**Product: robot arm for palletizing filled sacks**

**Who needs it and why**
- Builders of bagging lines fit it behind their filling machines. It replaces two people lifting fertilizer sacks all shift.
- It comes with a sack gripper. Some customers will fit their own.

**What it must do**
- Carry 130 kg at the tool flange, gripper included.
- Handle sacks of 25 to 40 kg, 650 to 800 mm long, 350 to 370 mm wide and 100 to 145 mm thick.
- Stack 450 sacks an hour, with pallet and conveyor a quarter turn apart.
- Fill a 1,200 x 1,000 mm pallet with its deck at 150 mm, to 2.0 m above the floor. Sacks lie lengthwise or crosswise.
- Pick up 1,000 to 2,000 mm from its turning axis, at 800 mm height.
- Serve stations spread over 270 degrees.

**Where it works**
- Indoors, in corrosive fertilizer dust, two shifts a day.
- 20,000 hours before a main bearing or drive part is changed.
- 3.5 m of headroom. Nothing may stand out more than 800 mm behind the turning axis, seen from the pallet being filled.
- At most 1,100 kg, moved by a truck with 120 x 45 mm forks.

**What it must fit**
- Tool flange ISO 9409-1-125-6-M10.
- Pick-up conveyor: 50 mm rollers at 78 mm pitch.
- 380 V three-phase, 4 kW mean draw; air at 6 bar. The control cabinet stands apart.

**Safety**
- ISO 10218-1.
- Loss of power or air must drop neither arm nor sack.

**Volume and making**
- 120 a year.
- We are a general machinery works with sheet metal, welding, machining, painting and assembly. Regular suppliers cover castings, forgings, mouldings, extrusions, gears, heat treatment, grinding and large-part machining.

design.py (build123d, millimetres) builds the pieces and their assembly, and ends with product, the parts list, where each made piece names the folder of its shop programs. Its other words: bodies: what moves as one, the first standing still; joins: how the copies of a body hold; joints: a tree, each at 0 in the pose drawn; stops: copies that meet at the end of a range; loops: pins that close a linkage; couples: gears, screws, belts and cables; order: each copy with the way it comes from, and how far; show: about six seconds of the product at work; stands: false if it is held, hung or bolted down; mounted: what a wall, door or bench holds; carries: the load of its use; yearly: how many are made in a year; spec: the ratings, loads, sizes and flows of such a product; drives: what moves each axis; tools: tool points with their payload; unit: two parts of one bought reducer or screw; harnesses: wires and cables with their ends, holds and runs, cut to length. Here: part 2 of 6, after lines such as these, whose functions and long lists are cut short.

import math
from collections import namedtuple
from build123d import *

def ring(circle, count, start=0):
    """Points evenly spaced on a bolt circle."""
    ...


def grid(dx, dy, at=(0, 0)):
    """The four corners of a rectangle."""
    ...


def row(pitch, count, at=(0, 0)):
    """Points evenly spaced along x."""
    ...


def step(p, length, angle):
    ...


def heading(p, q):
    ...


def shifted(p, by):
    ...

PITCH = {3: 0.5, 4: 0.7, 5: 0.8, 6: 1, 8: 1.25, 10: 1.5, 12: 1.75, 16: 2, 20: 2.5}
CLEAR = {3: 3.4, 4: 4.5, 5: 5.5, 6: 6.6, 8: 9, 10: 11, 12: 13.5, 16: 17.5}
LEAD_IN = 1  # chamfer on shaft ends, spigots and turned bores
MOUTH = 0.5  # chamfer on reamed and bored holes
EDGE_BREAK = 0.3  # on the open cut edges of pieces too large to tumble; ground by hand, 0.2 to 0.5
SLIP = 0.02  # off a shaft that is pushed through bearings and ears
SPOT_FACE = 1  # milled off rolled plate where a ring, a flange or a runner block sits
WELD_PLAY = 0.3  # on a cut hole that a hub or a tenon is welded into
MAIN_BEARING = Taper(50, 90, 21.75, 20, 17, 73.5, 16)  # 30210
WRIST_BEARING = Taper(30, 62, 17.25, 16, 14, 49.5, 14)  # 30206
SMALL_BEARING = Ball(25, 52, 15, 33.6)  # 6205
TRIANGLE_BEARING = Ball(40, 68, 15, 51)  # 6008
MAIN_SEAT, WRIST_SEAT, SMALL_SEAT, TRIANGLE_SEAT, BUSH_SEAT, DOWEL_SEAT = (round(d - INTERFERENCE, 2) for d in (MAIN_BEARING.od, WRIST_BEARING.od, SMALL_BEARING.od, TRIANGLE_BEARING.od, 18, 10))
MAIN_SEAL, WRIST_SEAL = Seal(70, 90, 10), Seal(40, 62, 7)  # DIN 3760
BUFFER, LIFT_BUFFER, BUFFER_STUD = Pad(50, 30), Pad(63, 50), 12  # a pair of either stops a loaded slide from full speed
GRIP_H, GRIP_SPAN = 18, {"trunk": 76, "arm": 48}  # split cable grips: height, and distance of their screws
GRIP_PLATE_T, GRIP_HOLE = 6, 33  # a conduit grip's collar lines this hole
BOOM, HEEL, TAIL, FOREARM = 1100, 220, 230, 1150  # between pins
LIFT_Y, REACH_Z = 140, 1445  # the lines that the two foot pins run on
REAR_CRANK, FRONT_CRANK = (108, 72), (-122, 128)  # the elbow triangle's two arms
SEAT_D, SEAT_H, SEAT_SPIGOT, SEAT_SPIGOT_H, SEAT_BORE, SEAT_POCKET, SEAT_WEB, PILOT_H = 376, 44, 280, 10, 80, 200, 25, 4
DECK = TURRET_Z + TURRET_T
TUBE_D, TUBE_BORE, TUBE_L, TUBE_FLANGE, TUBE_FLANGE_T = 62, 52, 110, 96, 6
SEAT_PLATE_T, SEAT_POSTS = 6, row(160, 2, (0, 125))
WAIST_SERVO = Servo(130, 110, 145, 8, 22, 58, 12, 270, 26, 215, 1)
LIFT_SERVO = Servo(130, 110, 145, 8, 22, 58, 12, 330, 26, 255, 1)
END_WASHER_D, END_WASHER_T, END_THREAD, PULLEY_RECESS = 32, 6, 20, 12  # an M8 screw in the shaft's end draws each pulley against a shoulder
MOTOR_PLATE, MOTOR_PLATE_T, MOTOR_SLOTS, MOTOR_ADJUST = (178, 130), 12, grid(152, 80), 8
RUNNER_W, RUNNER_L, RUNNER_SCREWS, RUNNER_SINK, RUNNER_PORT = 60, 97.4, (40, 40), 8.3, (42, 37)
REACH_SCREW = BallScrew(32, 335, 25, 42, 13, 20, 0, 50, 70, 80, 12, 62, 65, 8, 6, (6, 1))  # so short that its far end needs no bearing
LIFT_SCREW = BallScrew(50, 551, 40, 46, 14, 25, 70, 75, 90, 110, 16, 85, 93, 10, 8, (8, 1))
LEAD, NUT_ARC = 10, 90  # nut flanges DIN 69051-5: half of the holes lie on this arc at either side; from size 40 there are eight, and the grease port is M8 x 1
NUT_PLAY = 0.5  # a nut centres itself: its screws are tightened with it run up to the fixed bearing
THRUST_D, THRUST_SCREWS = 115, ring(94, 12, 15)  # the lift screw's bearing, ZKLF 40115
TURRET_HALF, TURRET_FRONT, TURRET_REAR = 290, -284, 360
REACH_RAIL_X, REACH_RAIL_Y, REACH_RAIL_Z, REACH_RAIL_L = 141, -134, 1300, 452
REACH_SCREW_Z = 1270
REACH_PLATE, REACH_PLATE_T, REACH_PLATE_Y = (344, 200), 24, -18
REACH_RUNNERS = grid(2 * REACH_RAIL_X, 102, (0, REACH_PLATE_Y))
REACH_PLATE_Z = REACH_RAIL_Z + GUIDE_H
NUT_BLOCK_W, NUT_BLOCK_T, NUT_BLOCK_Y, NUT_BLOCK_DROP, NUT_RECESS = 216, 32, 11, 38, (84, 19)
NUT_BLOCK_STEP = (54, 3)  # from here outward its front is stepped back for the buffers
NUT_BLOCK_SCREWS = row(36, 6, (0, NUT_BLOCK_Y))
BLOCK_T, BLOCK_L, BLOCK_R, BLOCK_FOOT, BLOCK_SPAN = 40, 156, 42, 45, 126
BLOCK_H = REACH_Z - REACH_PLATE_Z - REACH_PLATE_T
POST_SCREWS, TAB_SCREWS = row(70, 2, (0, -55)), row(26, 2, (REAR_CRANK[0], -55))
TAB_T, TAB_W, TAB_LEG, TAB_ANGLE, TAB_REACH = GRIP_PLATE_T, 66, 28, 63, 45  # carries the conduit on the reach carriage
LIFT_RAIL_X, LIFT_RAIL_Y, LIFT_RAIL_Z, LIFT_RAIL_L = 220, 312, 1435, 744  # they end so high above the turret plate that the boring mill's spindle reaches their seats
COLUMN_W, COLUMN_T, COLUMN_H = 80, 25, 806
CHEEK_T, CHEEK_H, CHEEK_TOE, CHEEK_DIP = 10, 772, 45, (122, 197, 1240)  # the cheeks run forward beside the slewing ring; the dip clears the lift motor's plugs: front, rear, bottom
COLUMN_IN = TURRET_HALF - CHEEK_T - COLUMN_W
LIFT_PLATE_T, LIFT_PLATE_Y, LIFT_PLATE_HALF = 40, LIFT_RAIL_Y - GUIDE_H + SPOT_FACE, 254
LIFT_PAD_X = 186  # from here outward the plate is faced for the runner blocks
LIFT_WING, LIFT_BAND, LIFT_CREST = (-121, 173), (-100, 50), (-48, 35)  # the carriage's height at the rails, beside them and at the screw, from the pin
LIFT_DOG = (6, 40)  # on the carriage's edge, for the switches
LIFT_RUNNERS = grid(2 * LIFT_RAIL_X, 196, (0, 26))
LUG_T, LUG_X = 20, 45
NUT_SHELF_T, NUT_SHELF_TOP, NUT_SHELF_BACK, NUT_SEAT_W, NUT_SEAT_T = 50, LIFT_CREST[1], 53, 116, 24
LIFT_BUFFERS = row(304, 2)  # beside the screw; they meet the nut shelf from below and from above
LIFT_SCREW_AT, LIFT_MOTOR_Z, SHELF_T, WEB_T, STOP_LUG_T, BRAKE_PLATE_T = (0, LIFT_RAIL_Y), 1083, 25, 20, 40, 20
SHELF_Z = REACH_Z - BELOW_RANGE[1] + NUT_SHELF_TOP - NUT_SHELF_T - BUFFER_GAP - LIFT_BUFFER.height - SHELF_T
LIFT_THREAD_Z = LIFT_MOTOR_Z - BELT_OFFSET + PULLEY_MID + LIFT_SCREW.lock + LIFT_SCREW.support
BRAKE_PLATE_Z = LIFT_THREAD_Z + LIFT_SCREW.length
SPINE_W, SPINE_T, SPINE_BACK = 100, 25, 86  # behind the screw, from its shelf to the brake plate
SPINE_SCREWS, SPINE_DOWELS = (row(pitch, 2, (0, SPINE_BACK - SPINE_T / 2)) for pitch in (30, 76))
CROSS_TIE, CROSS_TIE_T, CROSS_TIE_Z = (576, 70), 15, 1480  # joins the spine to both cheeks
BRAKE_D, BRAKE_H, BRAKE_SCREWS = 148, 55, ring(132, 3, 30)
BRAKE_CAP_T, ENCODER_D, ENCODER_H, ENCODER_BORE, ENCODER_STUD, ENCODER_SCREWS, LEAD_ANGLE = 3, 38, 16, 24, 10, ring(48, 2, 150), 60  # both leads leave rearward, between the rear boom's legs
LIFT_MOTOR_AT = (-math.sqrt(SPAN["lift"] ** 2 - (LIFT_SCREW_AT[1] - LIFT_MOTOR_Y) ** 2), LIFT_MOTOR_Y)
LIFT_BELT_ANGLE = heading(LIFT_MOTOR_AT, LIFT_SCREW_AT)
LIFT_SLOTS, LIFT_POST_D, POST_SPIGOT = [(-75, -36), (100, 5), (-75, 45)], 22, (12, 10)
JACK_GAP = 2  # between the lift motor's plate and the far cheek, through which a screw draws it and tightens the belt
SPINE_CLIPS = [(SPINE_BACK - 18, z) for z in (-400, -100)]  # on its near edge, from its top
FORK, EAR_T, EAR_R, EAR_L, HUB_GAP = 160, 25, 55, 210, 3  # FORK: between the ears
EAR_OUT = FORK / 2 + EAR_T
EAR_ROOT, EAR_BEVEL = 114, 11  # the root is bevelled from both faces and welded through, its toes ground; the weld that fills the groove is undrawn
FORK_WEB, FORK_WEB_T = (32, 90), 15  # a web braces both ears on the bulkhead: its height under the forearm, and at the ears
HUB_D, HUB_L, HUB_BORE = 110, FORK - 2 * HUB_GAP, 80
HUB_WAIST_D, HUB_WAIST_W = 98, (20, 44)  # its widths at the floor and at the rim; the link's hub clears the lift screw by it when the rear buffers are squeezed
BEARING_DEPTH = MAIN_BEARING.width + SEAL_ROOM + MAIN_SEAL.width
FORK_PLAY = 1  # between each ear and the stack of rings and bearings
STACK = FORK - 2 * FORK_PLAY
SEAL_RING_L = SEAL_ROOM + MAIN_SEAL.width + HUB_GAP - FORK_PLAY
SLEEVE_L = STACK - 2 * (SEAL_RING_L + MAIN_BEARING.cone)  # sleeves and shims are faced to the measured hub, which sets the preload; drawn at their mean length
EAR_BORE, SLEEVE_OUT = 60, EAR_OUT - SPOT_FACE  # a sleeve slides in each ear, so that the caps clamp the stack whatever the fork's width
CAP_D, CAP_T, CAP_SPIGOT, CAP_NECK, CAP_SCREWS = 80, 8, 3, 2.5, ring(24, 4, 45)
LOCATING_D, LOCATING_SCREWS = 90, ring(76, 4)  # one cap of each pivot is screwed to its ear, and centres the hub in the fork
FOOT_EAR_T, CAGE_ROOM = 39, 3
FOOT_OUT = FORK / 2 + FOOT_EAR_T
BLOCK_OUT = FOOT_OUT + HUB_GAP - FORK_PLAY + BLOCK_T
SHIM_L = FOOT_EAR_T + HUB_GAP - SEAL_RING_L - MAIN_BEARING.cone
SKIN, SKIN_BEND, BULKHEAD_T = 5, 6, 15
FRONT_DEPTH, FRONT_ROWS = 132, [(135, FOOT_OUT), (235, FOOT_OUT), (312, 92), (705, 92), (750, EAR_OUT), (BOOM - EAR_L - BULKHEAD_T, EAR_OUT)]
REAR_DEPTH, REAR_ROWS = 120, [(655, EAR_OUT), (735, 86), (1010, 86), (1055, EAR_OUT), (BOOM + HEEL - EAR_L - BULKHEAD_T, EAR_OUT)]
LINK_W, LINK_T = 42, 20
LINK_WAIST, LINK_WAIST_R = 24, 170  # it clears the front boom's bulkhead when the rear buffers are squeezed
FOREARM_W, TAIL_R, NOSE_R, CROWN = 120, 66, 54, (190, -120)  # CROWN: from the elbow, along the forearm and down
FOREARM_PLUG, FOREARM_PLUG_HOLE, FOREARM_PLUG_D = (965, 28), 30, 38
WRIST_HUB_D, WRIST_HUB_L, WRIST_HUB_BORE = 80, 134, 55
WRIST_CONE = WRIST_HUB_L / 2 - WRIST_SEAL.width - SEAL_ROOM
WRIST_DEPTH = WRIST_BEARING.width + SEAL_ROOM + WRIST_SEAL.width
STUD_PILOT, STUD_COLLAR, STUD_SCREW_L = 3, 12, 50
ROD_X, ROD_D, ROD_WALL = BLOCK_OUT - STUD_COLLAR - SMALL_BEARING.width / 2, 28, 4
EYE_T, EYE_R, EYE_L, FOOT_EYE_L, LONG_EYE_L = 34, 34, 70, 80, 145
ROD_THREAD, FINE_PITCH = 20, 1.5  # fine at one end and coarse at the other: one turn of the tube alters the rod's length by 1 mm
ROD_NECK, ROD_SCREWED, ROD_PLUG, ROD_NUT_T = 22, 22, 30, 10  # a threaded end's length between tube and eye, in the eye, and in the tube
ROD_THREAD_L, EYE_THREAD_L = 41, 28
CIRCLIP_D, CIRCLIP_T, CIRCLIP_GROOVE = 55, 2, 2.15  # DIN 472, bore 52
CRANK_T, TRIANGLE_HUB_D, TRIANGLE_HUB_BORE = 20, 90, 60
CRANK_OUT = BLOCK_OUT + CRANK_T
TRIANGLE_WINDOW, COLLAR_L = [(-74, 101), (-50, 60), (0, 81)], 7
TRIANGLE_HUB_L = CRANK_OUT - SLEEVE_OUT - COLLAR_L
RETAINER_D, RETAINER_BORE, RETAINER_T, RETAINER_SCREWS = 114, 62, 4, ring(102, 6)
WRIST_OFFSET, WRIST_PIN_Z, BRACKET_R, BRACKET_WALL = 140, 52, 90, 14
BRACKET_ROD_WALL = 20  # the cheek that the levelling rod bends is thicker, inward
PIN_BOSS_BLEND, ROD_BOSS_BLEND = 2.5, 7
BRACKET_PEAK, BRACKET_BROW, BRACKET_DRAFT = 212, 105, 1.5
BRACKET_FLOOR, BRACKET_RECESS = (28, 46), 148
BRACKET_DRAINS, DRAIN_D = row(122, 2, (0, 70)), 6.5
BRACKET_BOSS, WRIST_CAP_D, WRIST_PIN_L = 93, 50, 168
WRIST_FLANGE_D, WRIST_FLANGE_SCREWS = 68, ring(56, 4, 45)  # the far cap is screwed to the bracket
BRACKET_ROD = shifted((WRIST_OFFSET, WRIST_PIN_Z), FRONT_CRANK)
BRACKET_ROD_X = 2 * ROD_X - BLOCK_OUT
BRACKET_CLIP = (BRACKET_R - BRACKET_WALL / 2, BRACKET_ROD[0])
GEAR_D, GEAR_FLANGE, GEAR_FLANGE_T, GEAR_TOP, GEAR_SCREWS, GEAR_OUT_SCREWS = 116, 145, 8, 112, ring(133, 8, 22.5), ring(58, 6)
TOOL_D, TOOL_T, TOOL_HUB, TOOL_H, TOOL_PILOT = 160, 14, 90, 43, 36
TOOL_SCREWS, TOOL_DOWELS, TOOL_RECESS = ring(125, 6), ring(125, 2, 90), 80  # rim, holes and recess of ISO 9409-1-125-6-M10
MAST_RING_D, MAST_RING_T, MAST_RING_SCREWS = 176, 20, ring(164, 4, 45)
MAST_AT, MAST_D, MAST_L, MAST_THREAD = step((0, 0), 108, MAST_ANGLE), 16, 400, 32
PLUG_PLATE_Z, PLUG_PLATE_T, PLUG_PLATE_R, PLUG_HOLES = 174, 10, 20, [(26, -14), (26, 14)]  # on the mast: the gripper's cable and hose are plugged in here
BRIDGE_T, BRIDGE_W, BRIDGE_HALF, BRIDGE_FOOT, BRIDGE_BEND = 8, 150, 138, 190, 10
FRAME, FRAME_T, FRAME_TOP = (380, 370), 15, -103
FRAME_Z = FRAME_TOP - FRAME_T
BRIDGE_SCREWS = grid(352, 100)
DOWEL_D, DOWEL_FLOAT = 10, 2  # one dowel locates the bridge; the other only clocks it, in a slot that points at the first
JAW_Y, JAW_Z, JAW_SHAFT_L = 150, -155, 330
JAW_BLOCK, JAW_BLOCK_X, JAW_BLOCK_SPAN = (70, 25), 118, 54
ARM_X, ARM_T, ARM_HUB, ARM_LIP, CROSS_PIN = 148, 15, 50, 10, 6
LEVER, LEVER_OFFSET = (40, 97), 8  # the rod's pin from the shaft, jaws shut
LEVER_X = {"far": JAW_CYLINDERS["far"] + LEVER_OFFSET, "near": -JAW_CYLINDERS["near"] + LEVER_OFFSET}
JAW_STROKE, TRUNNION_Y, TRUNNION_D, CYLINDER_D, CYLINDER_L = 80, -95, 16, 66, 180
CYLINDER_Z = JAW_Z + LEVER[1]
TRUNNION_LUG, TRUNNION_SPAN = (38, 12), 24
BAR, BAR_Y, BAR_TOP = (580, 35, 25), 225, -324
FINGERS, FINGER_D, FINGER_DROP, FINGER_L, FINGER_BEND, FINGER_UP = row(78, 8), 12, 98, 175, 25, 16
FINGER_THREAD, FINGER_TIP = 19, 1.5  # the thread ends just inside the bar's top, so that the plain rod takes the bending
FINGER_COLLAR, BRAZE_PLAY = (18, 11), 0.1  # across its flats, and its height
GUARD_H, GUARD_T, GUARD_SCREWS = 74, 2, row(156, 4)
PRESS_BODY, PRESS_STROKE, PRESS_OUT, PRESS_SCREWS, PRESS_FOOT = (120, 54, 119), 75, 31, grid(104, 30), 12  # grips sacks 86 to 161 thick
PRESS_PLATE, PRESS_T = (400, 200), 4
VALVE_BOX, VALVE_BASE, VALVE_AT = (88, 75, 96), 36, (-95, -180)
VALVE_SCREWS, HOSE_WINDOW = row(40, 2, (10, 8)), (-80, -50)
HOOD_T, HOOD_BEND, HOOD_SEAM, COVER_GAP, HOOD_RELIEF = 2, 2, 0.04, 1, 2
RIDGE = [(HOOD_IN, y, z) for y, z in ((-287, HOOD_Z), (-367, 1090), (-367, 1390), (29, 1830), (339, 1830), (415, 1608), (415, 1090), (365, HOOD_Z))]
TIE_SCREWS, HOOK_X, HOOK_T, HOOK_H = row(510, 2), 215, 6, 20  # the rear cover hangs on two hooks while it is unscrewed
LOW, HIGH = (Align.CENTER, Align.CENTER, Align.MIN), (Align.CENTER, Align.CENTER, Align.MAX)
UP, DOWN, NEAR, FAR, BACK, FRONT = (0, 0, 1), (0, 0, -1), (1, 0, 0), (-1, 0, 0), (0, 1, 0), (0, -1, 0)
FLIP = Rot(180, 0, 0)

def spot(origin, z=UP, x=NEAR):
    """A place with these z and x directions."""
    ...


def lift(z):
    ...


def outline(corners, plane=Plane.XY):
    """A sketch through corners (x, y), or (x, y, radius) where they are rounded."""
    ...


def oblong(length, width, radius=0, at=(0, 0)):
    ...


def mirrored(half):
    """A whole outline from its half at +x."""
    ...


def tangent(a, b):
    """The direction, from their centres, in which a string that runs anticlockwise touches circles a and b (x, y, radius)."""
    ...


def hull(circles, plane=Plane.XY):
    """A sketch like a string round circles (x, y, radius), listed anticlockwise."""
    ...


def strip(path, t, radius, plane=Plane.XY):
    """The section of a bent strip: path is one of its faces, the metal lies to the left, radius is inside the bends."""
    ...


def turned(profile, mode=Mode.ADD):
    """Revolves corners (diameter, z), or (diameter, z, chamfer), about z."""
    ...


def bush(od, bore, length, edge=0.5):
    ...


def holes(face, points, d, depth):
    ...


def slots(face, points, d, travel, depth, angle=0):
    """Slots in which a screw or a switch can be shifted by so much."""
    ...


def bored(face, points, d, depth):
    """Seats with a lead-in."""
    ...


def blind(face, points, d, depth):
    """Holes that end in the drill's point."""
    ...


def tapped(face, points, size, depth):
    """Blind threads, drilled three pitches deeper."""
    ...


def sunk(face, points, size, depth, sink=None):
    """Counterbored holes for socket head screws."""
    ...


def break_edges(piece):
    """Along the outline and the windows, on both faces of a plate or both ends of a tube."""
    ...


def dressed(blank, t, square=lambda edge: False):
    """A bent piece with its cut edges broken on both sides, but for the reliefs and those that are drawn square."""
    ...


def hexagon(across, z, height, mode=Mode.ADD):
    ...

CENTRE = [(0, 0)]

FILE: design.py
def make_hood_post():
    length = RIDGE[3][2] - HOOD_T - DECK - COLUMN_H
    with BuildPart() as post:
        Cylinder(9, length, align=LOW)
        holes(length, CENTRE, 8, length)
    return post.part


def make_seat_plate():
    with BuildPart() as plate:
        extrude(hull([(0, 0, 52), (*SEAT_POSTS[1], 14), (*SEAT_POSTS[0], 14)]), SEAT_PLATE_T)
        holes(SEAT_PLATE_T, CENTRE, TUBE_D + 0.5, SEAT_PLATE_T)
        holes(SEAT_PLATE_T, SEAT_POSTS, CLEAR[8], SEAT_PLATE_T)
        holes(SEAT_PLATE_T, row(GRIP_SPAN["trunk"], 2), 6, SEAT_PLATE_T)
    return plate.part


def make_hollow_shaft():
    with BuildPart() as shaft:
        turned([(TUBE_BORE, -TUBE_L, 2), (TUBE_D, -TUBE_L, LEAD_IN), (TUBE_D, 0), (TUBE_FLANGE, 0, 0.5), (TUBE_FLANGE, TUBE_FLANGE_T, 0.5), (TUBE_BORE, TUBE_FLANGE_T, 2)])
        holes(TUBE_FLANGE_T, row(GRIP_SPAN["trunk"], 2), CLEAR[6], TUBE_FLANGE_T)
    return shaft.part


def make_motor_plate():
    with BuildPart() as plate:
        extrude(oblong(*MOTOR_PLATE, 8), MOTOR_PLATE_T)
        bored(FLIP, CENTRE, WAIST_SERVO.spigot, MOTOR_PLATE_T)  # 130 servo flange
        holes(MOTOR_PLATE_T, ring(WAIST_SERVO.circle, 4, 45), 8, MOTOR_PLATE_T)
        slots(MOTOR_PLATE_T, MOTOR_SLOTS, CLEAR[8], MOTOR_ADJUST, MOTOR_PLATE_T, 90)
    return plate.part


def make_lift_motor_plate():
    """It slides along the belt: a quarter of each slot tightens it, the rest lets the pulley in."""
    half, edge = MOTOR_PLATE[1] / 2, CHEEK_T + JACK_GAP - TURRET_HALF - LIFT_MOTOR_AT[0]
    with BuildPart() as plate:
        extrude(outline([(edge, -half, 8), (half, -half, 6), (114, -12, 8), (114, 20, 8), (half, half, 6), (edge, half, 8)]), MOTOR_PLATE_T)
        bored(MOTOR_PLATE_T, CENTRE, LIFT_SERVO.spigot, MOTOR_PLATE_T)  # 130 servo flange
        holes(MOTOR_PLATE_T, ring(LIFT_SERVO.circle, 4, 45), 8, MOTOR_PLATE_T)
        tapped(spot((edge, 0, MOTOR_PLATE_T / 2), FAR, FRONT), CENTRE, 8, 20)
        slots(MOTOR_PLATE_T, [step(p, -MOTOR_ADJUST / 4, LIFT_BELT_ANGLE) for p in LIFT_SLOTS], CLEAR[8], MOTOR_ADJUST, MOTOR_PLATE_T, LIFT_BELT_ANGLE)
    return plate.part


# ======== Carriages
def nut_holes(screw):
    count = screw.holes // 2
    return [step((0, 0), screw.circle / 2, angle) for middle in (0, 180) for angle, _ in row(NUT_ARC / (count - 1), count, (middle, 0))]


def runner_holes(runners):
    return [p for at in runners for p in grid(*RUNNER_SCREWS, at)]


def make_reach_plate():
    with BuildPart() as plate:
        extrude(oblong(*REACH_PLATE, 6, (0, REACH_PLATE_Y)), REACH_PLATE_T)
        extrude(oblong(160, 70, 20, (0, -55)), REACH_PLATE_T, mode=Mode.SUBTRACT)  # to grease the nut
        extrude(oblong(NUT_BLOCK_W, 60, 8, (0, 92)), REACH_PLATE_T, mode=Mode.SUBTRACT)  # clears the rear boom's foot when the buffers are squeezed
        sunk(REACH_PLATE_T, runner_holes(REACH_RUNNERS), 8, REACH_PLATE_T, RUNNER_SINK)
        sunk(REACH_PLATE_T, NUT_BLOCK_SCREWS, 12, REACH_PLATE_T)
        holes(REACH_PLATE_T, grid(2 * REACH_RAIL_X, BLOCK_SPAN), 12, REACH_PLATE_T)
        bored(REACH_PLATE_T, row(2 * REACH_RAIL_X, 2), DOWEL_SEAT, REACH_PLATE_T)
    return plate.part


def make_nut_block():
    """The nut's flange and screws lie in a recess, out of the buffers' stroke."""
    top, seat = REACH_PLATE_Z - REACH_SCREW_Z, NUT_BLOCK_T - NUT_RECESS[1]
    with BuildPart() as block:
        extrude(outline(mirrored([(NUT_BLOCK_W / 2, -NUT_BLOCK_DROP, 6), (NUT_BLOCK_W / 2, top)])), NUT_BLOCK_T)
        for pad in row(2 * NUT_BLOCK_STEP[0] + NUT_BLOCK_W, 2):
            extrude(lift(NUT_BLOCK_T) * oblong(NUT_BLOCK_W, NUT_BLOCK_W, at=pad), -NUT_BLOCK_STEP[1], mode=Mode.SUBTRACT)
        holes(NUT_BLOCK_T, CENTRE, *NUT_RECESS)
        bored(seat, CENTRE, REACH_SCREW.nut + NUT_PLAY, seat)
        holes(seat, nut_holes(REACH_SCREW), REACH_SCREW.screw, seat)
        tapped(spot((0, top, NUT_BLOCK_T / 2), BACK), [(x, 0) for x, _ in NUT_BLOCK_SCREWS], 12, 22)
    return block.part


def foot_block(bore, relief=0):
    """relief: taken off its inner face."""
    shoulder = BLOCK_FOOT - BLOCK_H
    sole = spot((0, -BLOCK_H, BLOCK_T / 2), FRONT)
    with BuildPart() as block:
        extrude(outline(mirrored([(BLOCK_L / 2, -BLOCK_H), (BLOCK_L / 2, shoulder, 3), (BLOCK_R, shoulder, 11), (BLOCK_R, BLOCK_R, BLOCK_R - 2)]), Plane.XY.offset(relief)), BLOCK_T - relief)
        bored(BLOCK_T, CENTRE, bore, BLOCK_T)
        holes(sole, row(BLOCK_SPAN, 2), CLEAR[12], BLOCK_FOOT)
        blind(sole, CENTRE, 9.8, 16)
        bored(sole, CENTRE, 10, 15.5)  # dowel
    return block.part


def make_shaft_block():
    """The foot's stack is drawn up against it."""
    return foot_block(MAIN_BEARING.bore)


def make_sleeve_block():
    """It stands clear of the stack; the sleeve that clamps the stack slides in it."""
    with BuildPart() as block:
        add(foot_block(EAR_BORE, FORK_PLAY))
        tapped(BLOCK_T, POST_SCREWS, 12, 24)
    return block.part


def stud_seat(face, points, depth):
    """The pilot and thread for a rod's stud."""
    holes(face, points, 16, depth)
    bored(face, points, SMALL_BEARING.bore, STUD_PILOT + 0.5)


def make_rod_post():
    x, y = REAR_CRANK
    with BuildPart() as plate:
        extrude(hull([(0, 0, BLOCK_R), (*POST_SCREWS[0], 17), (x + 12, TAB_SCREWS[0][1], 17), (x, y, 24)]), CRANK_T)
        for face in (FLIP, CRANK_T):
            bored(face, CENTRE, EAR_BORE, CRANK_T)
        holes(CRANK_T, POST_SCREWS, CLEAR[12], CRANK_T)
        holes(CRANK_T, TAB_SCREWS, 8, CRANK_T)
        stud_seat(FLIP, [(x, -y)], CRANK_T)
    return plate.part


TAB_GRIP = Pos(0, TAB_LEG) * Rot(TAB_ANGLE, 0, 0) * Pos(0, TAB_REACH) * FLIP


def make_conduit_tab():
    with BuildPart() as tab:
        extrude(strip([(-13, 0), (TAB_LEG, 0), step((TAB_LEG, 0), TAB_REACH + 24, TAB_ANGLE)], TAB_T, TAB_T, Plane.YZ), TAB_W / 2, both=True)
        holes(TAB_T, [(x - REAR_CRANK[0], 0) for x, _ in TAB_SCREWS], CLEAR[8], TAB_T)
        holes(TAB_GRIP, CENTRE, GRIP_HOLE, TAB_T)
        holes(TAB_GRIP, row(GRIP_SPAN["arm"], 2), 6, TAB_T)
    return tab.part


def make_lift_plate():
    """Its middle is notched for the screw shelf below and the brake above."""
    edge, notch, (rise, length) = LIFT_PLATE_HALF, BRAKE_D / 2 + 4, LIFT_DOG
    dog = [(edge, -length / 2 - rise), (edge + rise, -length / 2), (edge + rise, length / 2), (edge, length / 2 + rise)]
    low, high = ([(notch, crest, 4), (notch, band, 6), (LIFT_PAD_X - 26, band, 20), (LIFT_PAD_X - 8, wing, 6), (edge, wing, 6)] for crest, band, wing in zip(LIFT_CREST, LIFT_BAND, LIFT_WING))
    with BuildPart() as plate:
        extrude(outline(mirrored(low + dog + high[::-1])), LIFT_PLATE_T)
        for pad in row(2 * LIFT_PAD_X + 100, 2):
            extrude(oblong(100, 400, at=pad), SPOT_FACE, mode=Mode.SUBTRACT)
        sunk(LIFT_PLATE_T, runner_holes(LIFT_RUNNERS), 8, LIFT_PLATE_T, RUNNER_SINK)
    return plate.part


def make_lift_lug():
    reach = LIFT_PLATE_Y - LIFT_PLATE_T - LIFT_Y
    with BuildPart() as lug:
        extrude(outline([(0, -HUB_D / 2 - 8), (reach, LIFT_CREST[0] + 6), (reach, LIFT_CREST[1] - 6), (0, HUB_D / 2 + 12)]), LUG_T)
        holes(LUG_T, CENTRE, HUB_D, LUG_T)
    return lug.part


def make_nut_shelf():
    """It runs out to the runner blocks, and stiffens the lift plate against twist."""
    with BuildPart() as shelf:
        extrude(outline(mirrored([(LIFT_PAD_X - 2, LIFT_PLATE_Y - LIFT_RAIL_Y), (LIFT_PAD_X - 2, NUT_SHELF_BACK, 20)])), NUT_SHELF_T)
        extrude(lift(NUT_SEAT_T) * oblong(NUT_SEAT_W, 200), NUT_SHELF_T, mode=Mode.SUBTRACT)
        bored(NUT_SEAT_T, CENTRE, LIFT_SCREW.nut + NUT_PLAY, NUT_SEAT_T)
        holes(NUT_SEAT_T, nut_holes(LIFT_SCREW), LIFT_SCREW.screw, NUT_SEAT_T)
    return shelf.part


RUNNER_NOTCH = [(LIFT_PAD_X, -LIFT_BUFFER.d / 2, 6), (LIFT_PAD_X, 0, 3), (COLUMN_IN, 0)]  # where a plate that is welded to a column passes the runner blocks


def make_screw_shelf():
    """Welded between the columns; the lift screw's bearing thrusts up into its recess."""
    with BuildPart() as shelf:
        extrude(outline(mirrored([(70, -70, 35), (70, RUNNER_NOTCH[0][1], 3), *RUNNER_NOTCH, (COLUMN_IN, 36), (75, 36, 8), (SPINE_W / 2 + 8, SPINE_BACK + 6, 6)])), SHELF_T)
        holes(SHELF_T, CENTRE, LIFT_SCREW.nut + 3, SHELF_T)
        bored(FLIP, CENTRE, THRUST_D, LIFT_THREAD_Z - SHELF_Z)
        holes(SHELF_T, THRUST_SCREWS, 8, SHELF_T)
        holes(SHELF_T, LIFT_BUFFERS, 10, SHELF_T)
    return shelf.part


def make_shelf_web():
    """Its haunch reaches over the belt."""
    top = SHELF_Z - DECK
    with BuildPart() as web:
        extrude(outline([(100, 0), (COLUMN_IN, 0), (COLUMN_IN, top), (64, top), (64, top - 20, 6), (100, 50, 20)]), WEB_T)
    return web.part


def make_stop_lug():
    """It hooks round its column, and carries a buffer that catches the arm at its lowest."""
    inner, outer = LIFT_BUFFERS[1][0] - LIFT_BUFFER.d / 2, COLUMN_IN + COLUMN_W
    with BuildPart() as lug:
        extrude(outline([(inner, RUNNER_NOTCH[0][1], 20), *RUNNER_NOTCH, (COLUMN_IN, COLUMN_T), (outer, COLUMN_T), (outer, 2 * COLUMN_T), (inner, 2 * COLUMN_T, 20)]), STOP_LUG_T)
        holes(STOP_LUG_T, [(COLUMN_IN, COLUMN_T)], 10, STOP_LUG_T)  # clears the column's edge
        holes(STOP_LUG_T, LIFT_BUFFERS[1:], 10, STOP_LUG_T)
    return lug.part


def make_spine():
    """About the screw's axis, under the brake plate."""
    with BuildPart() as spine:
        extrude(oblong(SPINE_W, SPINE_T, at=(0, SPINE_BACK - SPINE_T / 2)), SHELF_Z + SHELF_T - BRAKE_PLATE_Z)
        tapped(0, SPINE_SCREWS, 12, 27)
        tapped(spot((SPINE_W / 2, 0, 0), NEAR, BACK), SPINE_CLIPS, 6, 12)
        blind(0, SPINE_DOWELS, 9.8, 13)
        bored(0, SPINE_DOWELS, DOWEL_SEAT, 12.5)
    return spine.part


def make_cross_tie():
    with BuildPart() as bar:
        extrude(oblong(*CROSS_TIE), CROSS_TIE_T)
        holes(CROSS_TIE_T, TIE_SCREWS, 8, CROSS_TIE_T)
    return bar.part


def make_brake_plate():
    half = BRAKE_D / 2 + 1
    with BuildPart() as plate:
        extrude(outline(mirrored([(half, -half - 2, 35), (half, SPINE_BACK + 4, 20)])), BRAKE_PLATE_T)
        bored(BRAKE_PLATE_T, CENTRE, SMALL_BEARING.od, BRAKE_PLATE_T)
        holes(BRAKE_PLATE_T, BRAKE_SCREWS, 6, BRAKE_PLATE_T)
        holes(BRAKE_PLATE_T, SPINE_DOWELS, 10, BRAKE_PLATE_T)
        sunk(BRAKE_PLATE_T, SPINE_SCREWS, 12, BRAKE_PLATE_T)
    return plate.part


def make_brake_cap():
    """It shuts the brake against dust, and carries the lift screw's encoder over its hole."""
    with BuildPart() as cap:
        Cylinder(BRAKE_D / 2, BRAKE_CAP_T, align=LOW)
        holes(BRAKE_CAP_T, CENTRE, ENCODER_BORE, BRAKE_CAP_T)
        holes(BRAKE_CAP_T, BRAKE_SCREWS, CLEAR[6], BRAKE_CAP_T)
        holes(BRAKE_CAP_T, ENCODER_SCREWS, 3, BRAKE_CAP_T)
    return cap.part


def make_end_washer():
    with BuildPart() as washer:
        bush(END_WASHER_D, CLEAR[8], END_WASHER_T)
    return washer.part


# ======== Pivots
def grease_port(od):
    return spot((od / 2, 0, 0), NEAR, UP)


def hub(od, length, seat, depth, bore, greased=True):
    """A tube with a bearing seat at each end, about its middle; grease goes in between the bearings."""
    end = length / 2
    with BuildPart() as tube:
        turned([(seat, -end, LEAD_IN), (od, -end, LEAD_IN), (od, end, LEAD_IN), (seat, end, LEAD_IN), (seat, end - depth), (bore, end - depth), (bore, depth - end), (seat, depth - end)])
        if greased:
            holes(grease_port(od), CENTRE, 6, od / 2)
    return tube.part


HUB_WAIST = [(d, z) for z, d in mirrored([(HUB_WAIST_W[1] / 2, HUB_D), (HUB_WAIST_W[0] / 2, HUB_WAIST_D)])]


def make_pivot_hub():
    with BuildPart() as tube:
        add(hub(HUB_D, HUB_L, MAIN_SEAT, BEARING_DEPTH, HUB_BORE))
        turned(HUB_WAIST, Mode.SUBTRACT)
    return tube.part


def make_wrist_hub():
    return hub(WRIST_HUB_D, WRIST_HUB_L, WRIST_SEAT, WRIST_DEPTH, WRIST_HUB_BORE)


def make_triangle_hub():
    return hub(TRIANGLE_HUB_D, TRIANGLE_HUB_L, TRIANGLE_SEAT, TRIANGLE_BEARING.width, TRIANGLE_HUB_BORE, greased=False)


def spacer(od, shaft, length):
    with BuildPart() as sleeve:
        bush(od, shaft + 0.1, length)
    return sleeve.part


def make_seal_ring():
    return spacer(MAIN_SEAL.bore, MAIN_BEARING.bore, SEAL_RING_L)


def centred_sleeve(od, shaft, length, bore):
    """Its band lies in the hub's bore, and keeps it in line for the pin; grease passes round it to both bearings."""
    band, low, high = bore - 1, length / 2 - 15, length / 2 + 15
    with BuildPart() as sleeve:
        turned([(shaft + 0.1, 0, LEAD_IN), (od, 0, 0.5), (od, low), (band, low, LEAD_IN), (band, high, LEAD_IN), (od, high), (od, length, 0.5), (shaft + 0.1, length, LEAD_IN)])
    return sleeve.part


def make_distance_sleeve():
    return centred_sleeve(60, MAIN_BEARING.bore, SLEEVE_L, HUB_BORE)


def make_foot_shim():
    """Its rim is a gap seal in the foot ear's bore, clear of the bearing's cage."""
    bore, rim = MAIN_BEARING.bore + 0.1, FORK_PLAY + FOOT_EAR_T - BEARING_DEPTH - CAGE_ROOM
    with BuildPart() as shim:
        turned([(bore, 0, LEAD_IN), (HUB_BORE - 1, 0, 0.3), (HUB_BORE - 1, rim, 0.3), (58, rim), (58, SHIM_L, 0.3), (bore, SHIM_L, 0.5)])
    return shim.part

def sliding_sleeve(length):
    with BuildPart() as sleeve:
        bush(EAR_BORE - SLIP, MAIN_BEARING.bore, length)
    return sleeve.part


def make_ear_sleeve():
    return sliding_sleeve(SLEEVE_OUT - STACK / 2)


def make_foot_sleeve():
    return sliding_sleeve(BLOCK_T + CRANK_T)


def make_wrist_sleeve():
    return centred_sleeve(38, WRIST_BEARING.bore, 2 * (WRIST_CONE - WRIST_BEARING.cone), WRIST_HUB_BORE)


TRIANGLE_SLEEVE_L = TRIANGLE_HUB_L - 2 * TRIANGLE_BEARING.width


def make_triangle_sleeve():
    return spacer(50, TRIANGLE_BEARING.bore, TRIANGLE_SLEEVE_L)


def make_jaw_spacer():
    return spacer(32, SMALL_BEARING.bore, ARM_X - JAW_BLOCK_X - JAW_BLOCK[1])


def make_elbow_collar():
    bore = TRIANGLE_BEARING.bore + 0.1
    with BuildPart() as collar:
        turned([(bore, 0, 0.5), (EAR_BORE - 1, 0, 0.5), (EAR_BORE - 1, 5, 0.5), (50, 5), (50, COLLAR_L), (bore, COLLAR_L, 0.5)])
    return collar.part


def pin(far, near, shoulder=None):
    """A main pivot's shaft, tapped for a cap at each end; beyond the shoulder it carries the triangle."""
    d, small = MAIN_BEARING.bore - SLIP, TRIANGLE_BEARING.bore - SLIP
    end = [(d, shoulder, LEAD_IN), (small, shoulder), (small, near, LEAD_IN)] if shoulder else [(d, near, LEAD_IN)]
    with BuildPart() as shaft:
        turned([(0, far), (d, far, LEAD_IN), *end, (0, near)])
        for face in (lift(far) * FLIP, near):
            tapped(face, CAP_SCREWS, 8, 18)
    return shaft.part


CLAMP_ROOM = 1  # a pin ends short of its second cap, so that this clamps the stack
PIN_SHORT = CAP_SPIGOT + CLAMP_ROOM
ELBOW_CAP_X = CRANK_OUT + CAP_SPIGOT


def make_pivot_pin():
    return pin(PIN_SHORT - SLEEVE_OUT, SLEEVE_OUT - CAP_SPIGOT)


def make_foot_shaft():
    return pin(CAP_SPIGOT - BLOCK_OUT, CRANK_OUT - PIN_SHORT)


def make_elbow_shaft():
    return pin(CAP_SPIGOT - SLEEVE_OUT, ELBOW_CAP_X - PIN_SHORT, SLEEVE_OUT - CLAMP_ROOM)


def make_pivot_cap():
    """Its neck presses on the sleeve, and its rim stands clear of the ear."""
    spigot, neck = MAIN_BEARING.bore - 0.1, EAR_BORE - 1
    with BuildPart() as cap:
        turned([(0, -CAP_SPIGOT), (spigot, -CAP_SPIGOT, 0.5), (spigot, 0), (neck, 0), (neck, CAP_NECK), (CAP_D, CAP_NECK, 0.5), (CAP_D, CAP_T, 1), (0, CAP_T)])
        holes(CAP_T, CAP_SCREWS, CLEAR[8], CAP_T + CAP_SPIGOT)
    return cap.part


def make_locating_cap():
    spigot = MAIN_BEARING.bore - 0.1
    with BuildPart() as cap:
        turned([(0, -CAP_SPIGOT), (spigot, -CAP_SPIGOT, 0.5), (spigot, 0), (LOCATING_D, 0, 0.5), (LOCATING_D, CAP_T, 1), (0, CAP_T)])
        holes(CAP_T, CAP_SCREWS, CLEAR[8], CAP_T + CAP_SPIGOT)
        holes(CAP_T, LOCATING_SCREWS, CLEAR[6], CAP_T)
    return cap.part


def make_wrist_pin():
    d, end = WRIST_BEARING.bore - SLIP, WRIST_PIN_L / 2
    with BuildPart() as shaft:
        turned([(0, -end), (d, -end, LEAD_IN), (d, end, LEAD_IN), (0, end)])
        for face in (lift(-end) * FLIP, end):
            tapped(face, CENTRE, 12, 26)
    return shaft.part


def wrist_cap(flange, play):
    """Its sleeve passes through the bracket, carries the pin and presses on the bearing's cone; play: off the boss and off the pin's end."""
    d, seat, floor, top = WRIST_SEAL.bore - SLIP, BRACKET_BOSS + play, WRIST_PIN_L / 2 + play, BRACKET_BOSS + CAP_T
    with BuildPart() as cap:
        turned([(WRIST_BEARING.bore, WRIST_CONE, 0.5), (d, WRIST_CONE, LEAD_IN), (d, seat), (flange, seat, 0.5), (flange, top, 1), (20, top, 0.5),
                (20, BRACKET_BOSS - 2), (CLEAR[12], BRACKET_BOSS - 2), (CLEAR[12], floor), (WRIST_BEARING.bore, floor)])
    return cap.part


def make_wrist_cap():
    """It bears on its cone alone, and clamps both bearings against the wrist flange."""
    return wrist_cap(WRIST_CAP_D, CLAMP_ROOM)


def make_wrist_flange():
    with BuildPart() as cap:
        add(wrist_cap(WRIST_FLANGE_D, 0))
        holes(BRACKET_BOSS + CAP_T, WRIST_FLANGE_SCREWS, CLEAR[6], CAP_T)
    return cap.part


# ======== Booms, link and forearm; x runs along the link
def boom_face(rows):
    with BuildPart() as plate:
        extrude(outline(rows + [(x, -half) for x, half in reversed(rows)]), SKIN)
        break_edges(plate)
    return plate.part


def boom_side(rows, depth):
    """Where it meets the lower bulkhead at a slant, it stands on its inner edge."""
    slant = heading(*rows[:2])
    foot = step(rows[0], -SKIN * math.tan(math.radians(slant)), slant)
    with BuildPart() as plate:
        extrude(strip([foot, *rows[1:]][::-1], SKIN, SKIN_BEND), depth / 2 - SKIN, both=True)
    return plate.part


def bulkhead(half, depth):
    with BuildPart() as plate:
        extrude(oblong(2 * half, depth, 3), BULKHEAD_T)
        holes(BULKHEAD_T, [(0, depth / 4)], 16, BULKHEAD_T)  # vents the box
    return plate.part


def make_front_boom_face():
    return boom_face(FRONT_ROWS)


def make_rear_boom_face():
    return boom_face(REAR_ROWS)


def make_front_boom_side():
    return boom_side(FRONT_ROWS, FRONT_DEPTH)


def make_rear_boom_side():
    return boom_side(REAR_ROWS, REAR_DEPTH)


def make_foot_bulkhead():
    return bulkhead(FOOT_OUT, FRONT_DEPTH)


def make_front_bulkhead():
    return bulkhead(EAR_OUT, FRONT_DEPTH)


def make_rear_bulkhead():
    return bulkhead(EAR_OUT, REAR_DEPTH)


def ear_shape(radius, edge):
    """A sketch that is round about the pin and runs on toward +x through the corners of edge, and their mirror images."""
    touch = step((0, 0), radius, tangent((*edge[0], 0), (0, 0, radius)))
    with BuildSketch() as shape:
        with BuildLine():
            ThreePointArc(touch, (-radius, 0), (touch[0], -touch[1]))
            Polyline(*[(x, -y) for x, y in [touch] + edge], *reversed(edge), touch)
        make_face()
    return shape.sketch


def ear_blank():
    with BuildPart() as blank:
        extrude(ear_shape(EAR_R, [(EAR_L - 35, FRONT_DEPTH / 2 - 2), (EAR_L, EAR_ROOT / 2)]), EAR_T)
        bored(EAR_T, CENTRE, EAR_BORE, EAR_T)
    return blank.part


def make_fork_ear():
    with BuildPart() as ear:
        add(ear_blank())
        chamfer(ear.edges().filter_by(Axis.Y).group_by(Axis.X)[-1], EAR_BEVEL)
    return ear.part


def make_fork_web():
    low, high = FORK_WEB
    with BuildPart() as web:
        extrude(outline(mirrored([(FORK / 2 - 8, 0), (FORK / 2, 8), (FORK / 2, high), (FORK / 2 - 6, high), (FOREARM_W / 2 + 5, low, 28)])), FORK_WEB_T)
    return web.part


def with_cap_seats(ear, pins):
    """An ear or a leg, spot-faced and tapped for locating caps."""
    with BuildPart() as seated:
        add(ear)
        holes(EAR_T, pins, LOCATING_D + 2, SPOT_FACE)
        bored(EAR_T - SPOT_FACE, pins, EAR_BORE, EAR_T)
        holes(EAR_T, [shifted(p, centre) for centre in pins for p in LOCATING_SCREWS], 6, EAR_T)
    return seated.part


def make_locating_ear():
    return with_cap_seats(make_fork_ear(), CENTRE)


FOOT_EAR_R = 60
FOOT_PORTS = [Rot(0, 0, angle) * lift(FOOT_EAR_T - MAIN_SEAL.width - 3.4) * grease_port(2 * FOOT_EAR_R) for angle in (100, -100)]  # the front one takes a nipple, the other a relief plug


def make_foot_ear():
    with BuildPart() as ear:
        extrude(ear_shape(FOOT_EAR_R, [(FRONT_ROWS[0][0] - BULKHEAD_T, 52)]), FOOT_EAR_T)
        holes(FOOT_EAR_T, CENTRE, HUB_BORE, FOOT_EAR_T)
        bored(FOOT_EAR_T, CENTRE, MAIN_SEAT, BEARING_DEPTH)
        for port in FOOT_PORTS:
            holes(port, CENTRE, 6, FOOT_EAR_R / 2)
    return ear.part


LEG_PINS = [(0, 0), (HEEL, 0)]


def make_rear_leg():
    with BuildPart() as leg:
        extrude(ear_shape(50, [(HEEL, REAR_DEPTH / 2), (REAR_ROWS[0][0] - BULKHEAD_T, REAR_DEPTH / 2)]), EAR_T)
        break_edges(leg)
        bored(EAR_T, LEG_PINS, EAR_BORE, EAR_T)
    return leg.part


def make_locating_leg():
    return with_cap_seats(make_rear_leg(), LEG_PINS)


def make_link_bar():
    with BuildPart() as bar:
        extrude(oblong(TAIL, LINK_W), LINK_T)
        holes(LINK_T, row(TAIL, 2), HUB_D, LINK_T)
        holes(LINK_T, ring(LINK_WAIST + 2 * LINK_WAIST_R, 2, 90), 2 * LINK_WAIST_R, LINK_T)
    return bar.part


FOREARM_ENDS = (-TAIL, 0, TAIL_R), (*CROWN, 0), (FOREARM, 0, NOSE_R)


def forearm_edge(a, b):
    """The straight edge of the forearm's side from one of its three ends to the next."""
    return [step(end, end[2], tangent(FOREARM_ENDS[a], FOREARM_ENDS[b])) for end in (FOREARM_ENDS[a], FOREARM_ENDS[b])]


FOREARM_BACK, FOREARM_BELLY = forearm_edge(0, 1) + forearm_edge(1, 2)[1:], forearm_edge(2, 0)


def make_forearm_side():
    with BuildPart() as plate:
        with BuildSketch():
            with BuildLine():
                Polyline(*FOREARM_BACK)
                ThreePointArc(FOREARM_BACK[2], (FOREARM + NOSE_R, 0), FOREARM_BELLY[0])
                Line(*FOREARM_BELLY)
                ThreePointArc(FOREARM_BELLY[1], (-TAIL - TAIL_R, 0), FOREARM_BACK[0])
            make_face()
        extrude(amount=SKIN)
        holes(SKIN, [(-TAIL, 0), (0, 0)], HUB_D + WELD_PLAY, SKIN)
        holes(SKIN, [(FOREARM, 0)], WRIST_HUB_D + WELD_PLAY, SKIN)
        holes(SKIN, [FOREARM_PLUG], FOREARM_PLUG_HOLE, SKIN)
        break_edges(plate)
    return plate.part


def make_forearm_back():
    with BuildPart() as plate:
        extrude(strip(FOREARM_BACK, SKIN, SKIN_BEND), FOREARM_W / 2 - SKIN, both=True)
    return plate.part


def make_forearm_belly():
    length = math.dist(*FOREARM_BELLY)
    with BuildPart() as plate:
        extrude(oblong(length, FOREARM_W - 2 * SKIN, at=(length / 2, 0)), SKIN)
        holes(SKIN, [(FOREARM, 0)], 28, SKIN)  # to the elbow's grease nipple
    return plate.part


# ======== Levelling linkage
def make_triangle():
    with BuildPart() as plate:
        extrude(hull([(0, 0, 58), (*REAR_CRANK, 28), (*FRONT_CRANK, 28)]), CRANK_T)
        extrude(hull([(*p, 3.5) for p in TRIANGLE_WINDOW]), CRANK_T, mode=Mode.SUBTRACT)
        holes(CRANK_T, CENTRE, TRIANGLE_HUB_D + WELD_PLAY, CRANK_T)
        stud_seat(FLIP, [(x, -y) for x, y in (REAR_CRANK, FRONT_CRANK)], CRANK_T)
        tapped(CRANK_T, RETAINER_SCREWS, 5, 10)
    return plate.part


def make_bearing_retainer():
    with BuildPart() as retainer:
        Cylinder(RETAINER_D / 2, RETAINER_T, align=LOW)
        holes(RETAINER_T, CENTRE, RETAINER_BORE, RETAINER_T)
        holes(RETAINER_T, RETAINER_SCREWS, CLEAR[5], RETAINER_T)
    return retainer.part


def rod_eye(length, pitch):
    rim, end = (EYE_T - SMALL_BEARING.width) / 2, spot((length, 0, EYE_T / 2), NEAR, UP)
    with BuildPart() as eye:
        extrude(ear_shape(EYE_R, [(length, 22)]), EYE_T)
        holes(EYE_T, CENTRE, 45, EYE_T)
        bored(EYE_T, CENTRE, SMALL_SEAT, EYE_T - rim)
        holes(EYE_T - rim + CIRCLIP_GROOVE, CENTRE, CIRCLIP_D, CIRCLIP_GROOVE)
        blind(end, CENTRE, ROD_THREAD - pitch, EYE_THREAD_L + 3 * pitch)
        holes(end, CENTRE, ROD_THREAD, EYE_THREAD_L)
    return eye.part


def make_rod_eye():
    return rod_eye(EYE_L, FINE_PITCH)


def make_foot_eye():
    return rod_eye(FOOT_EYE_L, PITCH[ROD_THREAD])


def make_wrist_eye():
    return rod_eye(LONG_EYE_L, PITCH[ROD_THREAD])


def rod_tube(length):
    with BuildPart() as tube:
        Cylinder(ROD_D / 2, length, align=LOW)
        holes(length, CENTRE, ROD_D - 2 * ROD_WALL, length)
        holes(spot((0, -ROD_D / 2, 2 * ROD_PLUG), FRONT), CENTRE, 5, ROD_D / 2)  # for a pin spanner, and a vent for welding
    return tube.part


def make_lower_rod():
    return rod_tube(BOOM - EYE_L - FOOT_EYE_L - 2 * ROD_NECK)


def make_upper_rod():
    return rod_tube(FOREARM - EYE_L - LONG_EYE_L - 2 * ROD_NECK)


def make_threaded_end():
    with BuildPart() as end:
        Cylinder(ROD_THREAD / 2, ROD_SCREWED + ROD_NECK + ROD_PLUG, align=LOW)
        chamfer(end.edges().filter_by(GeomType.CIRCLE), LEAD_IN)
    return end.part


def make_rod_stud():
    d, top = SMALL_BEARING.bore - SLIP, STUD_COLLAR + SMALL_BEARING.width - 0.3
    with BuildPart() as stud:
        turned([(16.5, -STUD_PILOT), (d, -STUD_PILOT, 0.5), (d, 0), (32, 0), (32, STUD_COLLAR), (d, STUD_COLLAR), (d, top, 0.5), (16.5, top)])
    return stud.part


# ======== Wrist
BRACKET_SIDE = [(WRIST_OFFSET, WRIST_PIN_Z - 2, 56), (85, 105, 70), (BRACKET_ROD[0], BRACKET_PEAK - 32, 38), (-BRACKET_R, BRACKET_BROW - 20, 20), (-BRACKET_R, 14, 20)]


def bracket_envelope(grow=0):
    """The bracket's side view, drawn out to both sides with the draft from its parting at x = 0."""
    reach = BRACKET_R + 10
    less = reach * math.tan(math.radians(BRACKET_DRAFT))
    with BuildPart() as envelope:
        loft([hull([(y, z, r + grow - less * abs(k)) for y, z, r in BRACKET_SIDE], Plane.YZ.offset(k * reach)) for k in (-1, 0, 1)], ruled=True)
    return envelope.part


def bracket_plan(radius):
    """Seen from above: round about the tool axis, with straight cheeks behind."""
    return lift(-60) * Rot(0, 0, 90) * ear_shape(radius, [(2 * WRIST_OFFSET, radius)])


def bracket_room():
    """What the core leaves hollow: all between the cheeks but the floor and its skirt."""
    inner, skirt = BRACKET_R - BRACKET_WALL, WRIST_OFFSET - NOSE_R - 3
    with BuildPart() as room:
        extrude(bracket_plan(inner), 400)
        split(bisect_by=Plane.YZ.offset(BRACKET_R - BRACKET_ROD_WALL), keep=Keep.BOTTOM)
        extrude(outline([(-BRACKET_R, -70), (skirt, -70), (skirt, BRACKET_FLOOR[1], 8), (-BRACKET_R, BRACKET_FLOOR[1])], Plane.YZ), BRACKET_R, both=True, mode=Mode.SUBTRACT)
        fillet([e for e in room.edges() if -1 < skirt - e.center().Y and -59 < e.center().Z < 100 and (abs(e.center().X) > 1 or e.center().Y < 0)], 5)
    return room.part


def bracket_blank(stock=0):
    """The outside as cast, with its bosses; stock is left on the faces that are milled."""
    pivot = WRIST_OFFSET, WRIST_PIN_Z
    bosses = (NEAR, pivot, BRACKET_BOSS, 60, PIN_BOSS_BLEND), (FAR, pivot, BRACKET_BOSS, WRIST_FLANGE_D + 6, PIN_BOSS_BLEND), (NEAR, BRACKET_ROD, BRACKET_ROD_X, 40, ROD_BOSS_BLEND)
    with BuildPart() as blank:
        extrude(bracket_plan(BRACKET_R), 400)
        add(bracket_envelope(), mode=Mode.INTERSECT)
        for way, at, top, d, blend in bosses:
            height = top + stock - BRACKET_R + 2
            with Locations(spot((way[0] * (BRACKET_R - 2), *at), way, BACK)):
                Cone(d / 2 + (height - stock) / 8, d / 2 - stock / 8, height, align=LOW)
            fillet([e for e in blank.faces().filter_by(GeomType.CONE).edges() if abs(e.center().X - way[0] * BRACKET_R) < 0.5 and math.dist((e.center().Y, e.center().Z), at) < d / 2 + 6], blend)
    return blank.part


def make_wrist_bracket():
    with BuildPart() as bracket:
        add(bracket_blank())
        add(bracket_room(), mode=Mode.SUBTRACT)
        Box(600, 600, BRACKET_PEAK, align=LOW, mode=Mode.INTERSECT)
        holes(FLIP, CENTRE, BRACKET_RECESS, BRACKET_FLOOR[0])
        bored(lift(BRACKET_FLOOR[0]) * FLIP, CENTRE, GEAR_D, BRACKET_FLOOR[1] - BRACKET_FLOOR[0])
        holes(BRACKET_FLOOR[1], GEAR_SCREWS, 6, BRACKET_FLOOR[1] - BRACKET_FLOOR[0])
        holes(BRACKET_FLOOR[1], BRACKET_DRAINS, DRAIN_D, BRACKET_FLOOR[1])
        tapped(FLIP, MAST_RING_SCREWS, 5, 12)
        for out in (NEAR, FAR):
            bored(spot((out[0] * BRACKET_BOSS, WRIST_OFFSET, WRIST_PIN_Z), out, BACK), CENTRE, WRIST_SEAL.bore, BRACKET_BOSS)
        holes(spot((-BRACKET_BOSS, WRIST_OFFSET, WRIST_PIN_Z), FAR, BACK), WRIST_FLANGE_SCREWS, 6, BRACKET_BOSS)
        stud_seat(spot((BRACKET_ROD_X, *BRACKET_ROD), NEAR, BACK), CENTRE, BRACKET_ROD_X)
        tapped(BRACKET_PEAK, [BRACKET_CLIP], 6, 13)
    return bracket.part


def make_tool_plate():
    pilot = TOOL_PILOT - SLIP
    with BuildPart() as plate:
        turned([(TOOL_RECESS, 0, LEAD_IN), (TOOL_D, 0, LEAD_IN), (TOOL_D, TOOL_T, LEAD_IN), (TOOL_HUB, TOOL_T), (TOOL_HUB, TOOL_H, LEAD_IN), (pilot, TOOL_H), (pilot, TOOL_H + PILOT_H, LEAD_IN),
                (22, TOOL_H + PILOT_H), (22, 6), (TOOL_RECESS, 6)])
        sunk(lift(6) * FLIP, GEAR_OUT_SCREWS, 8, TOOL_H)
        holes(TOOL_T, TOOL_SCREWS, 10, TOOL_T)
        bored(FLIP, TOOL_DOWELS, DOWEL_SEAT, TOOL_T)  # reamed to 10 H7, so that an M6 screw can pull the dowels; drawn as a press seat
    return plate.part


def make_mast_ring():
    """It closes the bracket round the tool plate's neck."""
    with BuildPart() as plate:
        extrude(hull([(0, 0, MAST_RING_D / 2), (*MAST_AT, 18)]), MAST_RING_T)
        holes(MAST_RING_T, CENTRE, TOOL_HUB + 4, MAST_RING_T)
        holes(MAST_RING_T, MAST_RING_SCREWS, CLEAR[5], MAST_RING_T)
        holes(MAST_RING_T, [MAST_AT], MAST_D, MAST_RING_T)
    return plate.part


def make_mast():
    with BuildPart() as mast:
        Cylinder(MAST_D / 2, MAST_L, align=LOW)
        chamfer(mast.edges().filter_by(GeomType.CIRCLE), LEAD_IN)
    return mast.part


PLUG_PLATE_LOCK = Rot(0, 0, -115) * spot((PLUG_PLATE_R, 0, PLUG_PLATE_T / 2), NEAR, UP)


def make_plug_plate():
    with BuildPart() as plate:
        extrude(hull([(0, 0, PLUG_PLATE_R), *[(*p, 16) for p in PLUG_HOLES]]), PLUG_PLATE_T)
        holes(PLUG_PLATE_T, CENTRE, MAST_D, PLUG_PLATE_T)
        holes(PLUG_PLATE_T, PLUG_HOLES, 16.5, PLUG_PLATE_T)
        holes(PLUG_PLATE_LOCK, CENTRE, 6, PLUG_PLATE_R)
    return plate.part


# ======== Gripper
def bridge_blank():
    foot = FRAME_TOP + BRIDGE_T
    with BuildPart() as blank:
        extrude(strip(mirrored([(BRIDGE_FOOT, foot), (BRIDGE_HALF, foot), (BRIDGE_HALF, 0)]), BRIDGE_T, BRIDGE_BEND, Plane.XZ), BRIDGE_W / 2, both=True)
        holes(0, TOOL_SCREWS, CLEAR[10], BRIDGE_T)
    return blank.part


def make_bridge():
    with BuildPart() as bridge:
        add(dressed(bridge_blank(), BRIDGE_T))
        bored(0, TOOL_DOWELS[:1], DOWEL_D, BRIDGE_T)
        slots(0, TOOL_DOWELS[1:], DOWEL_D, DOWEL_FLOAT, BRIDGE_T, heading(*TOOL_DOWELS))
        chamfer(bridge.edges(Select.LAST).group_by(Axis.Z)[-1], MOUTH)
        holes(FRAME_TOP + BRIDGE_T, BRIDGE_SCREWS, 8, BRIDGE_T)
    return bridge.part


JAW_SIDE = {"far": Location(), "near": Rot(0, 0, 180)}
JAW_BLOCK_SCREWS = [p for y in (-JAW_Y, JAW_Y) for p in grid(2 * JAW_BLOCK_X + JAW_BLOCK[1], JAW_BLOCK_SPAN, (0, y))]
LUG_SPAN = CYLINDER_D + 1 + TRUNNION_LUG[1]


def make_gripper_frame():
    with BuildPart() as frame:
        extrude(oblong(*FRAME, 8), FRAME_T)
        for jaw, turn in JAW_SIDE.items():
            extrude(turn * oblong(26, 120, 8, (LEVER_X[jaw] + ARM_T / 2, JAW_Y + 10)), FRAME_T, mode=Mode.SUBTRACT)  # the lever swings here
            holes(lift(FRAME_T) * turn, grid(LUG_SPAN, TRUNNION_SPAN, (LEVER_X[jaw] - LEVER_OFFSET, TRUNNION_Y)), CLEAR[6], FRAME_T)
        extrude(oblong(60, 44, 12, shifted(HOSE_WINDOW, (-10, -8))), FRAME_T, mode=Mode.SUBTRACT)
        break_edges(frame)
        sunk(FRAME_T, JAW_BLOCK_SCREWS, 8, FRAME_T)
        holes(FRAME_T, BRIDGE_SCREWS + PRESS_SCREWS, CLEAR[8], FRAME_T)
        holes(FRAME_T, [shifted(VALVE_AT, p) for p in VALVE_SCREWS], CLEAR[6], FRAME_T)
    return frame.part


def make_jaw_block():
    (width, t), top = JAW_BLOCK, FRAME_Z - JAW_Z
    with BuildPart() as block:
        extrude(outline(mirrored([(width / 2, -width / 2, 18), (width / 2, top)])), t)
        holes(t, CENTRE, 45, t)
        bored(t, CENTRE, SMALL_SEAT, SMALL_BEARING.width)
        tapped(spot((0, top, t / 2), BACK), row(JAW_BLOCK_SPAN, 2), 8, 16)
    return block.part


def make_trunnion_lug():
    (width, t), drop = TRUNNION_LUG, CYLINDER_Z - FRAME_TOP
    with BuildPart() as lug:
        extrude(Rot(0, 0, -90) * ear_shape(16, [(drop - 22, width / 2), (drop, width / 2)]), t)
        bored(t, CENTRE, BUSH_SEAT, t)
        tapped(spot((0, -drop, t / 2), FRONT), row(TRUNNION_SPAN, 2), 6, 17)
    return lug.part


def make_jaw_shaft():
    d, end = SMALL_BEARING.bore - SLIP, JAW_SHAFT_L / 2
    with BuildPart() as shaft:
        turned([(0, -end), (d, -end, LEAD_IN), (d, end, LEAD_IN), (0, end)])
        holes(spot((d / 2, 0, 0), NEAR, UP), [(x + ARM_T / 2, 0) for x in (ARM_X, -ARM_X - ARM_T, *LEVER_X.values())], CROSS_PIN, d)
    return shaft.part


def pinned_bore():
    """A jaw shaft's seat, with the hole for its cross pin."""
    bored(ARM_T, CENTRE, SMALL_BEARING.bore, ARM_T)
    holes(spot((ARM_HUB / 2, 0, ARM_T / 2), NEAR, UP), CENTRE, CROSS_PIN, ARM_HUB)


def make_swing_arm():
    half, out, foot, toe = ARM_HUB / 2, BAR_Y - JAW_Y, BAR_TOP - JAW_Z, BAR[1] / 2
    with BuildPart() as arm:
        extrude(outline([(half, half, 18), (-half, half, 18), (-half, -22, 20), (out - toe, -105, 30), (out - toe, foot), (out + toe, foot), (out + toe, foot - BAR[2]),
                         (out + toe + ARM_LIP, foot - BAR[2], 4), (out + toe + ARM_LIP, foot, 20), (out + toe, -92, 50), (half, -14, 15)]), ARM_T)
        pinned_bore()
        tapped(spot((out, foot, ARM_T / 2), FRONT), row(toe, 2), 8, 18)
    return arm.part


def make_jaw_lever():
    half, (x, y) = ARM_HUB / 2, LEVER
    with BuildPart() as lever:
        extrude(outline([(-half, -half, 18), (half, -half, 18), (half, 16, 20), (x + 19, y + 9, 13), (x - 8, y + 21, 13), (-half, 16, 20)]), ARM_T)
        pinned_bore()
        holes(ARM_T, [LEVER], 10, ARM_T)
    return lever.part


BAR_SCREWS = grid(2 * ARM_X + ARM_T, BAR[1] / 2)
GUARD_FACE = spot((0, -BAR[1] / 2, -BAR[2] / 2), FRONT)


def make_finger_bar():
    with BuildPart() as bar:
        Box(*BAR, align=HIGH)
        chamfer(bar.faces().filter_by(Axis.X).edges(), EDGE_BREAK)
        holes(0, FINGERS, FINGER_D + 0.2, BAR[2])
        holes(0, BAR_SCREWS, CLEAR[8], BAR[2])
        tapped(GUARD_FACE, GUARD_SCREWS[1:-1], 6, 13)
        holes(GUARD_FACE, GUARD_SCREWS[::3], 6, BAR[1])
    return bar.part


def make_finger():
    with BuildPart() as finger:
        with BuildLine(Plane.YZ):
            FilletPolyline((0, FINGER_UP), (0, -FINGER_DROP), (-FINGER_L, -FINGER_DROP), radius=FINGER_BEND)
        with BuildSketch(Plane.XY.offset(FINGER_UP)):
            Circle(FINGER_D / 2)
        sweep()
        chamfer(finger.faces().filter_by(GeomType.PLANE).edges(), FINGER_TIP)
    return finger.part


def make_finger_collar():
    """Brazed on the plain rod; the nut above the bar draws it up, and a spanner on it sets the finger straight."""
    across, height = FINGER_COLLAR
    with BuildPart() as collar:
        hexagon(across, 0, height)
        holes(height, CENTRE, FINGER_D + BRAZE_PLAY, height)
    return collar.part


def make_side_guard():
    with BuildPart() as guard:
        extrude(oblong(BAR[0], GUARD_H, 4, (0, (GUARD_H - BAR[2]) / 2)), GUARD_T)
        holes(GUARD_T, GUARD_SCREWS, CLEAR[6], GUARD_T)
        break_edges(guard)
    return guard.part


def press_plate_blank():
    length, width = PRESS_PLATE
    with BuildPart() as plate:
        extrude(strip(mirrored([(-width / 2 - 22, 22), (-width / 2, 0)]), PRESS_T, 4, Plane.YZ), length / 2, both=True)
        holes(PRESS_T, PRESS_SCREWS, CLEAR[6], PRESS_T)
    return plate.part


def make_press_plate():
    return dressed(press_plate_blank(), PRESS_T)
